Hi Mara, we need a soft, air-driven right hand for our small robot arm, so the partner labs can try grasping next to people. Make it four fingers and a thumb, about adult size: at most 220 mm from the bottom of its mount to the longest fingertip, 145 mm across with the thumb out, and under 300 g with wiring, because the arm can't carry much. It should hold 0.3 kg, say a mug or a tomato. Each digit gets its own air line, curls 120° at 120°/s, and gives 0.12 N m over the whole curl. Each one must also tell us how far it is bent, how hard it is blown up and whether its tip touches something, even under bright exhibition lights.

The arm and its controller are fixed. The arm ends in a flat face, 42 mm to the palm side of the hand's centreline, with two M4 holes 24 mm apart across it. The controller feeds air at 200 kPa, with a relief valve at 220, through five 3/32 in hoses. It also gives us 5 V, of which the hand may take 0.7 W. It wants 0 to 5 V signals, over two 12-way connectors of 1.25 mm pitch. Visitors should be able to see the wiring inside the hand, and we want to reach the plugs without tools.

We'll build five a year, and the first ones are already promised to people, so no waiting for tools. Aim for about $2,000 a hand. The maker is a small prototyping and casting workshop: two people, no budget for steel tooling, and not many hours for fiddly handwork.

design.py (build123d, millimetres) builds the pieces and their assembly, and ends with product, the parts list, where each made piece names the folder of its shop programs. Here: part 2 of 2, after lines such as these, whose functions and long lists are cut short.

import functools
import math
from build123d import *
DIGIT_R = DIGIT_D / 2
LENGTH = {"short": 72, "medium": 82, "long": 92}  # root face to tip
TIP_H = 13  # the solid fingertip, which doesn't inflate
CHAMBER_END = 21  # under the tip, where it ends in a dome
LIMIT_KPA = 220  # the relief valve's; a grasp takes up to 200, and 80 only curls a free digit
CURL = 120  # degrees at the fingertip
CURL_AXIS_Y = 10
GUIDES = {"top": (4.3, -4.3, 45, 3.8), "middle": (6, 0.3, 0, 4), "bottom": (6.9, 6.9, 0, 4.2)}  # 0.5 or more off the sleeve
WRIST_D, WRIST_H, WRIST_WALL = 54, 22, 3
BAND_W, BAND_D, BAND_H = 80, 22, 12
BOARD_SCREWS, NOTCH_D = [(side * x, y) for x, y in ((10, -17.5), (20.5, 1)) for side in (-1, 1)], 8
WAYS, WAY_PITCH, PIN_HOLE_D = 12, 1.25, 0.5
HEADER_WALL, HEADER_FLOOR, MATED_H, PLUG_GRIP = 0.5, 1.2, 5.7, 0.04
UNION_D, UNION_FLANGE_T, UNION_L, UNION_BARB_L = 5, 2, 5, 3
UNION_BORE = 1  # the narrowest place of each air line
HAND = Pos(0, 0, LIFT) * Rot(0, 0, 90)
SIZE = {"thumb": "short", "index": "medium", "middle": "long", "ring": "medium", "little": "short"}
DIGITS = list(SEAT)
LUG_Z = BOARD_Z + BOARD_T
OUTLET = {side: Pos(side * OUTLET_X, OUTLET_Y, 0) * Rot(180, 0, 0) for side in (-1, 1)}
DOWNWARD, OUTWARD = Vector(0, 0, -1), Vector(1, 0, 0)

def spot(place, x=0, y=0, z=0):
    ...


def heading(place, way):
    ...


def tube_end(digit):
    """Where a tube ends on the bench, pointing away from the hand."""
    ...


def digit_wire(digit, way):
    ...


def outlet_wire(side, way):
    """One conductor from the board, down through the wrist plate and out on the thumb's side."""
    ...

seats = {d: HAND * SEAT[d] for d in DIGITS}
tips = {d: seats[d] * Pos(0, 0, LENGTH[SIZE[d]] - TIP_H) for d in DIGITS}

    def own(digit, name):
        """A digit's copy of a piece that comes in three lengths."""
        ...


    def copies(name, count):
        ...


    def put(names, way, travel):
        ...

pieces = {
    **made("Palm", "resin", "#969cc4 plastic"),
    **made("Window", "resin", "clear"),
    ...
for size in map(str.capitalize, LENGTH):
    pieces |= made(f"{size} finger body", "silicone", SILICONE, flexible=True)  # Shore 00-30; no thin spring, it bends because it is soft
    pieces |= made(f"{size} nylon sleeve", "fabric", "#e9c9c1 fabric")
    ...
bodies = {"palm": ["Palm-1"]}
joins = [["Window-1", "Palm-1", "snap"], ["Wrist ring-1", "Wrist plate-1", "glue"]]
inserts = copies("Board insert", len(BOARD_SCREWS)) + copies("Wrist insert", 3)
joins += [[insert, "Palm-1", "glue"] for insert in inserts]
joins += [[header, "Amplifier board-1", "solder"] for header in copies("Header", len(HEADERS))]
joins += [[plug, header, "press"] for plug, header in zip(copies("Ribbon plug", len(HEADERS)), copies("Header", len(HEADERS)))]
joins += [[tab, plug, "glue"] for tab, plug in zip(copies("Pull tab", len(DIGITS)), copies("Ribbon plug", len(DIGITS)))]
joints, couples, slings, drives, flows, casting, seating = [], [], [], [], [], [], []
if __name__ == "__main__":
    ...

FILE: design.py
    for k, d in enumerate(DIGITS):
        seat, free = seats[d], LENGTH[SIZE[d]] - TIP_H - BAND_H
        body, fabric = own(d, "finger body"), own(d, "nylon sleeve")
        tip, tip_plate, clamp, stop, union = (f"{name}-{k + 1}" for name in ("Fingertip", "Tip plate", "Inlet clamp", "Tube stop", "Tube union"))
        tube = f"{d.capitalize()} air tube-1"
        guides = {kind: [own(d, f"{kind} waveguide {pour}") for pour in ("channel", "core", "lid")] for kind in GUIDES}
        diodes = {kind: [f"{name}-{3 * k + n + 1}" for name in ("LED", "Photodiode")] for n, kind in enumerate(GUIDES)}
        potting = {diode: f"Diode potting-{6 * k + n + 1}" for n, diode in enumerate(sum(diodes.values(), []))}
        strands = [fabric, *sum(guides.values(), [])]
        along, across = heading(seat, (0, 0, 1)), heading(seat, (-1, 0, 0))

        bodies |= {f"{d} length": [body, *strands], f"{d} tip": [tip, tip_plate]}
        joints += [
            {"name": f"{d} arc", "type": "hinge", "on": "palm", "moves": f"{d} length", "at": spot(seat, 0, DIGIT_R, BAND_H + free / 4), "axis": across, "range": [0, CURL / 2], "flexes": body},
            {"name": d, "type": "hinge", "on": "palm", "moves": f"{d} tip", "at": spot(seat, 0, CURL_AXIS_Y, BAND_H + free / 2), "axis": across, "range": [0, CURL], "flexes": body}]
        couples.append({"follows": f"{d} arc", "drive": d, "ratio": 0.5, "between": [body, tip]})
        slings += [[strand, "palm", f"{d} tip"] for strand in strands]
        # Air in the chamber presses the rubber against the sleeve's bands and lengthens the back. The supply gives the rated torque over the whole curl.
        drives.append({"joint": d, "by": [body, tip], "rated": 0.12, "peak": 0.15, "speed": 120})
        flows.append({"of": "air", "bar": LIMIT_KPA / 100, "in": spot(HAND * tube_end(d), z=UNION_L), "out": spot(seat, z=LENGTH[SIZE[d]] - CHAMBER_END - 1), "bore": UNION_BORE})

        joins += [[body, other, "overmould"] for other in (tip, fabric, *[pours[n] for pours in guides.values() for n in (0, 2)])]
        joins += [[pours[later], pours[earlier], "overmould"] for pours in guides.values() for later, earlier in ((1, 0), (2, 0), (2, 1))]
        joins += [[diode, guides[kind][0], "press"] for kind in GUIDES for diode in diodes[kind]]
        joins += [[potting[diode], guides[kind][0], "glue"] for kind in GUIDES for diode in diodes[kind]]
        joins += [[tip, other, "overmould"] for other in (tip_plate, guides["bottom"][0], guides["bottom"][2])]
        # One-part silicone adhesive; the resin socket is primed for it, and takes the digit by its nylon
        joins += [[tip, guides["top"][0], "glue"], [tip, guides["middle"][0], "glue"], [tube, body, "glue"], [fabric, "Palm-1", "glue"]]
        joins += [[clamp, body, "tie"], [stop, tube, "tie"], [union, tube, "press"]]

        casting += [{"group": f"{d} {kind} guide", "steps": [{"put": pours[:1]}, *[{"put": [pour], "in_place": "poured"} for pour in pours[1:]]]} for kind, pours in guides.items()]
        # A digit is finished on the bench, with its tube, clamp and ribbon, and is tried under water at the limit pressure, held at 60 degrees, before it is built in
        casting.append({"group": d, "steps": [
            {"put": [f"@{d} bottom guide"]},
            put([tip_plate], heading(seat, (0, -1, 1)).normalized(), 15),
            put([tip], along, 20),  # poured round them
            put([f"@{d} middle guide"], -along, 90),
            put([f"@{d} top guide"], -along, 90),
            put([fabric], -along, 90),
            put([body], -along, 100),  # poured round them
            {"put": [tube], "in_place": "threaded"},
            {"put": [clamp], "in_place": "tied"},
            put(list(potting), -along, 10),
            {"put": list(potting.values()), "in_place": "poured"}]})
        seating.append(put([f"@{d}"], along, 30))

    UPWARD, BACKWARD = -DOWNWARD, heading(HAND, (0, -1, 0))
    order = [
        *casting,
        {"group": "board", "steps": [{"put": ["Amplifier board-1"]}, put(copies("Header", 5), UPWARD, 10), put(["Header-6", "Header-7"], DOWNWARD, 10)]},
        {"put": ["Palm-1"]},
        put(inserts, DOWNWARD, 20),
        *seating,  # each with its tube, ribbon and plug led through the socket first
        {"put": ["@board"], "path": [DOWNWARD * (LUG_Z + MATED_H), BACKWARD * WRIST_D]},
        put(copies("Board screw", len(BOARD_SCREWS)), DOWNWARD, 20),
        *[{"group": f"{d} plug", "steps": [{"put": [f"Ribbon plug-{k + 1}"]}, put([f"Pull tab-{k + 1}"], heading(HAND, OUTWARD), 5)]} for k, d in enumerate(DIGITS)],
        *[{"put": [f"@{d} plug"], "path": [UPWARD * (WRIST_H - MATED_H), BACKWARD * WRIST_D]} for d in DIGITS],
        *[put([stop], DOWNWARD, 5) for stop in copies("Tube stop", len(DIGITS))],  # tied on in the wrist's open end
        {"group": "adapter", "steps": [{"put": ["Wrist plate-1"]}, put(["Wrist ring-1"], UPWARD, 10)]},
        put(["@adapter"], DOWNWARD, 10),  # it slides up the five tubes while they hang straight
        put(copies("Wrist washer", 3), DOWNWARD, 10),
        put(copies("Wrist screw", 3), DOWNWARD, 20),
        put(["Ribbon plug-6", "Ribbon plug-7"], DOWNWARD, 20),
        put(["Ribbon plug-8", "Ribbon plug-9"], UPWARD, 10),
        put(copies("Tube union", len(DIGITS)), heading(HAND, OUTWARD), 10),
        put(["Window-1"], BACKWARD, 30),
        put(["Bracket-1"], -BACKWARD, 25),
        put(copies("Bracket washer", 2), UPWARD, 5),
        put(copies("Bracket screw", 2), UPWARD, 18),
        put(copies("Bracket nut", 2), DOWNWARD, 10),
    ]

    product = {
        "name": "Soft pneumatic robotic hand with optical waveguide sensing",
        "yearly": 5,
        "pieces": pieces,
        "bodies": bodies,
        "joins": joins,
        "joints": joints,
        "couples": couples,
        "slings": slings,
        "drives": drives,
        # The payload is the whole hand's, 0.05 N m on each of four curled fingers. Here it is put on the longest alone:
        # 0.19 N m at its first slit, of the 0.29 that it gives while straight
        "tools": [{"on": "Fingertip-3", "at": spot(tips["middle"], 0, DIGIT_R, 3), "payload_kg": 0.3}],
        # Supply rails, both from the controller, which stands apart and is left out:
        #   5 V (4.75 to 5.25), 0.115 A, on way 1 of both outgoing ribbons (1 A a way): each digit's three LEDs in series on a 20 mA current source of their own, and four quad amplifiers.
        #   Air at 200 kPa from one regulator, through a fill and a vent valve for each digit (ten in all) to its union and tube; their switching sets each digit's pressure.
        #   The controller must limit the 5 V to 1 A and the air to 220 kPa, let a digit have more than 80 kPa only while its top guide reads under 120 degrees,
        #   and vent all five lines when it is stopped or loses power.
        #   Beyond the wrist the ribbons are tied to the arm; a pull on them only parts a plug.
        # Each digit's twelve-way ribbon runs to its own header, J1 (thumb) to J5 (little finger)
        "cables": [*[c for d in DIGITS for way in range(WAYS) for c in digit_wire(d, way)], *[outlet_wire(side, way) for side in OUTLET for way in range(WAYS)]],
        "order": order,
        "show": [
            {"move": {"little": 70, "ring": 45, "middle": 20}, "seconds": 0.7},
            {"move": {"little": 45, "ring": 70, "middle": 70, "index": 45}, "seconds": 0.7},
            {"move": {"little": 0, "ring": 0, "middle": 20, "index": 70, "thumb": 60}, "seconds": 0.8},
            {"move": {"middle": 0, "index": 0, "thumb": 0}, "seconds": 0.7},
            {"move": {"little": 90, "ring": 95, "middle": 95, "index": 90, "thumb": 65}, "seconds": 1.4},
            {"move": {"little": 95, "ring": 100, "middle": 100, "index": 95, "thumb": 70}, "seconds": 0.7},
            {"move": dict.fromkeys(DIGITS, 0), "seconds": 1.2},
        ],
        "stands": False,
        "mounted": ["Bracket-1"],
        "part_of": "five-axis robot arm with its valve and data controller",
        "spec": {"grams": 270, "volts": 5, "watts": 0.6, "flows": flows},
    }
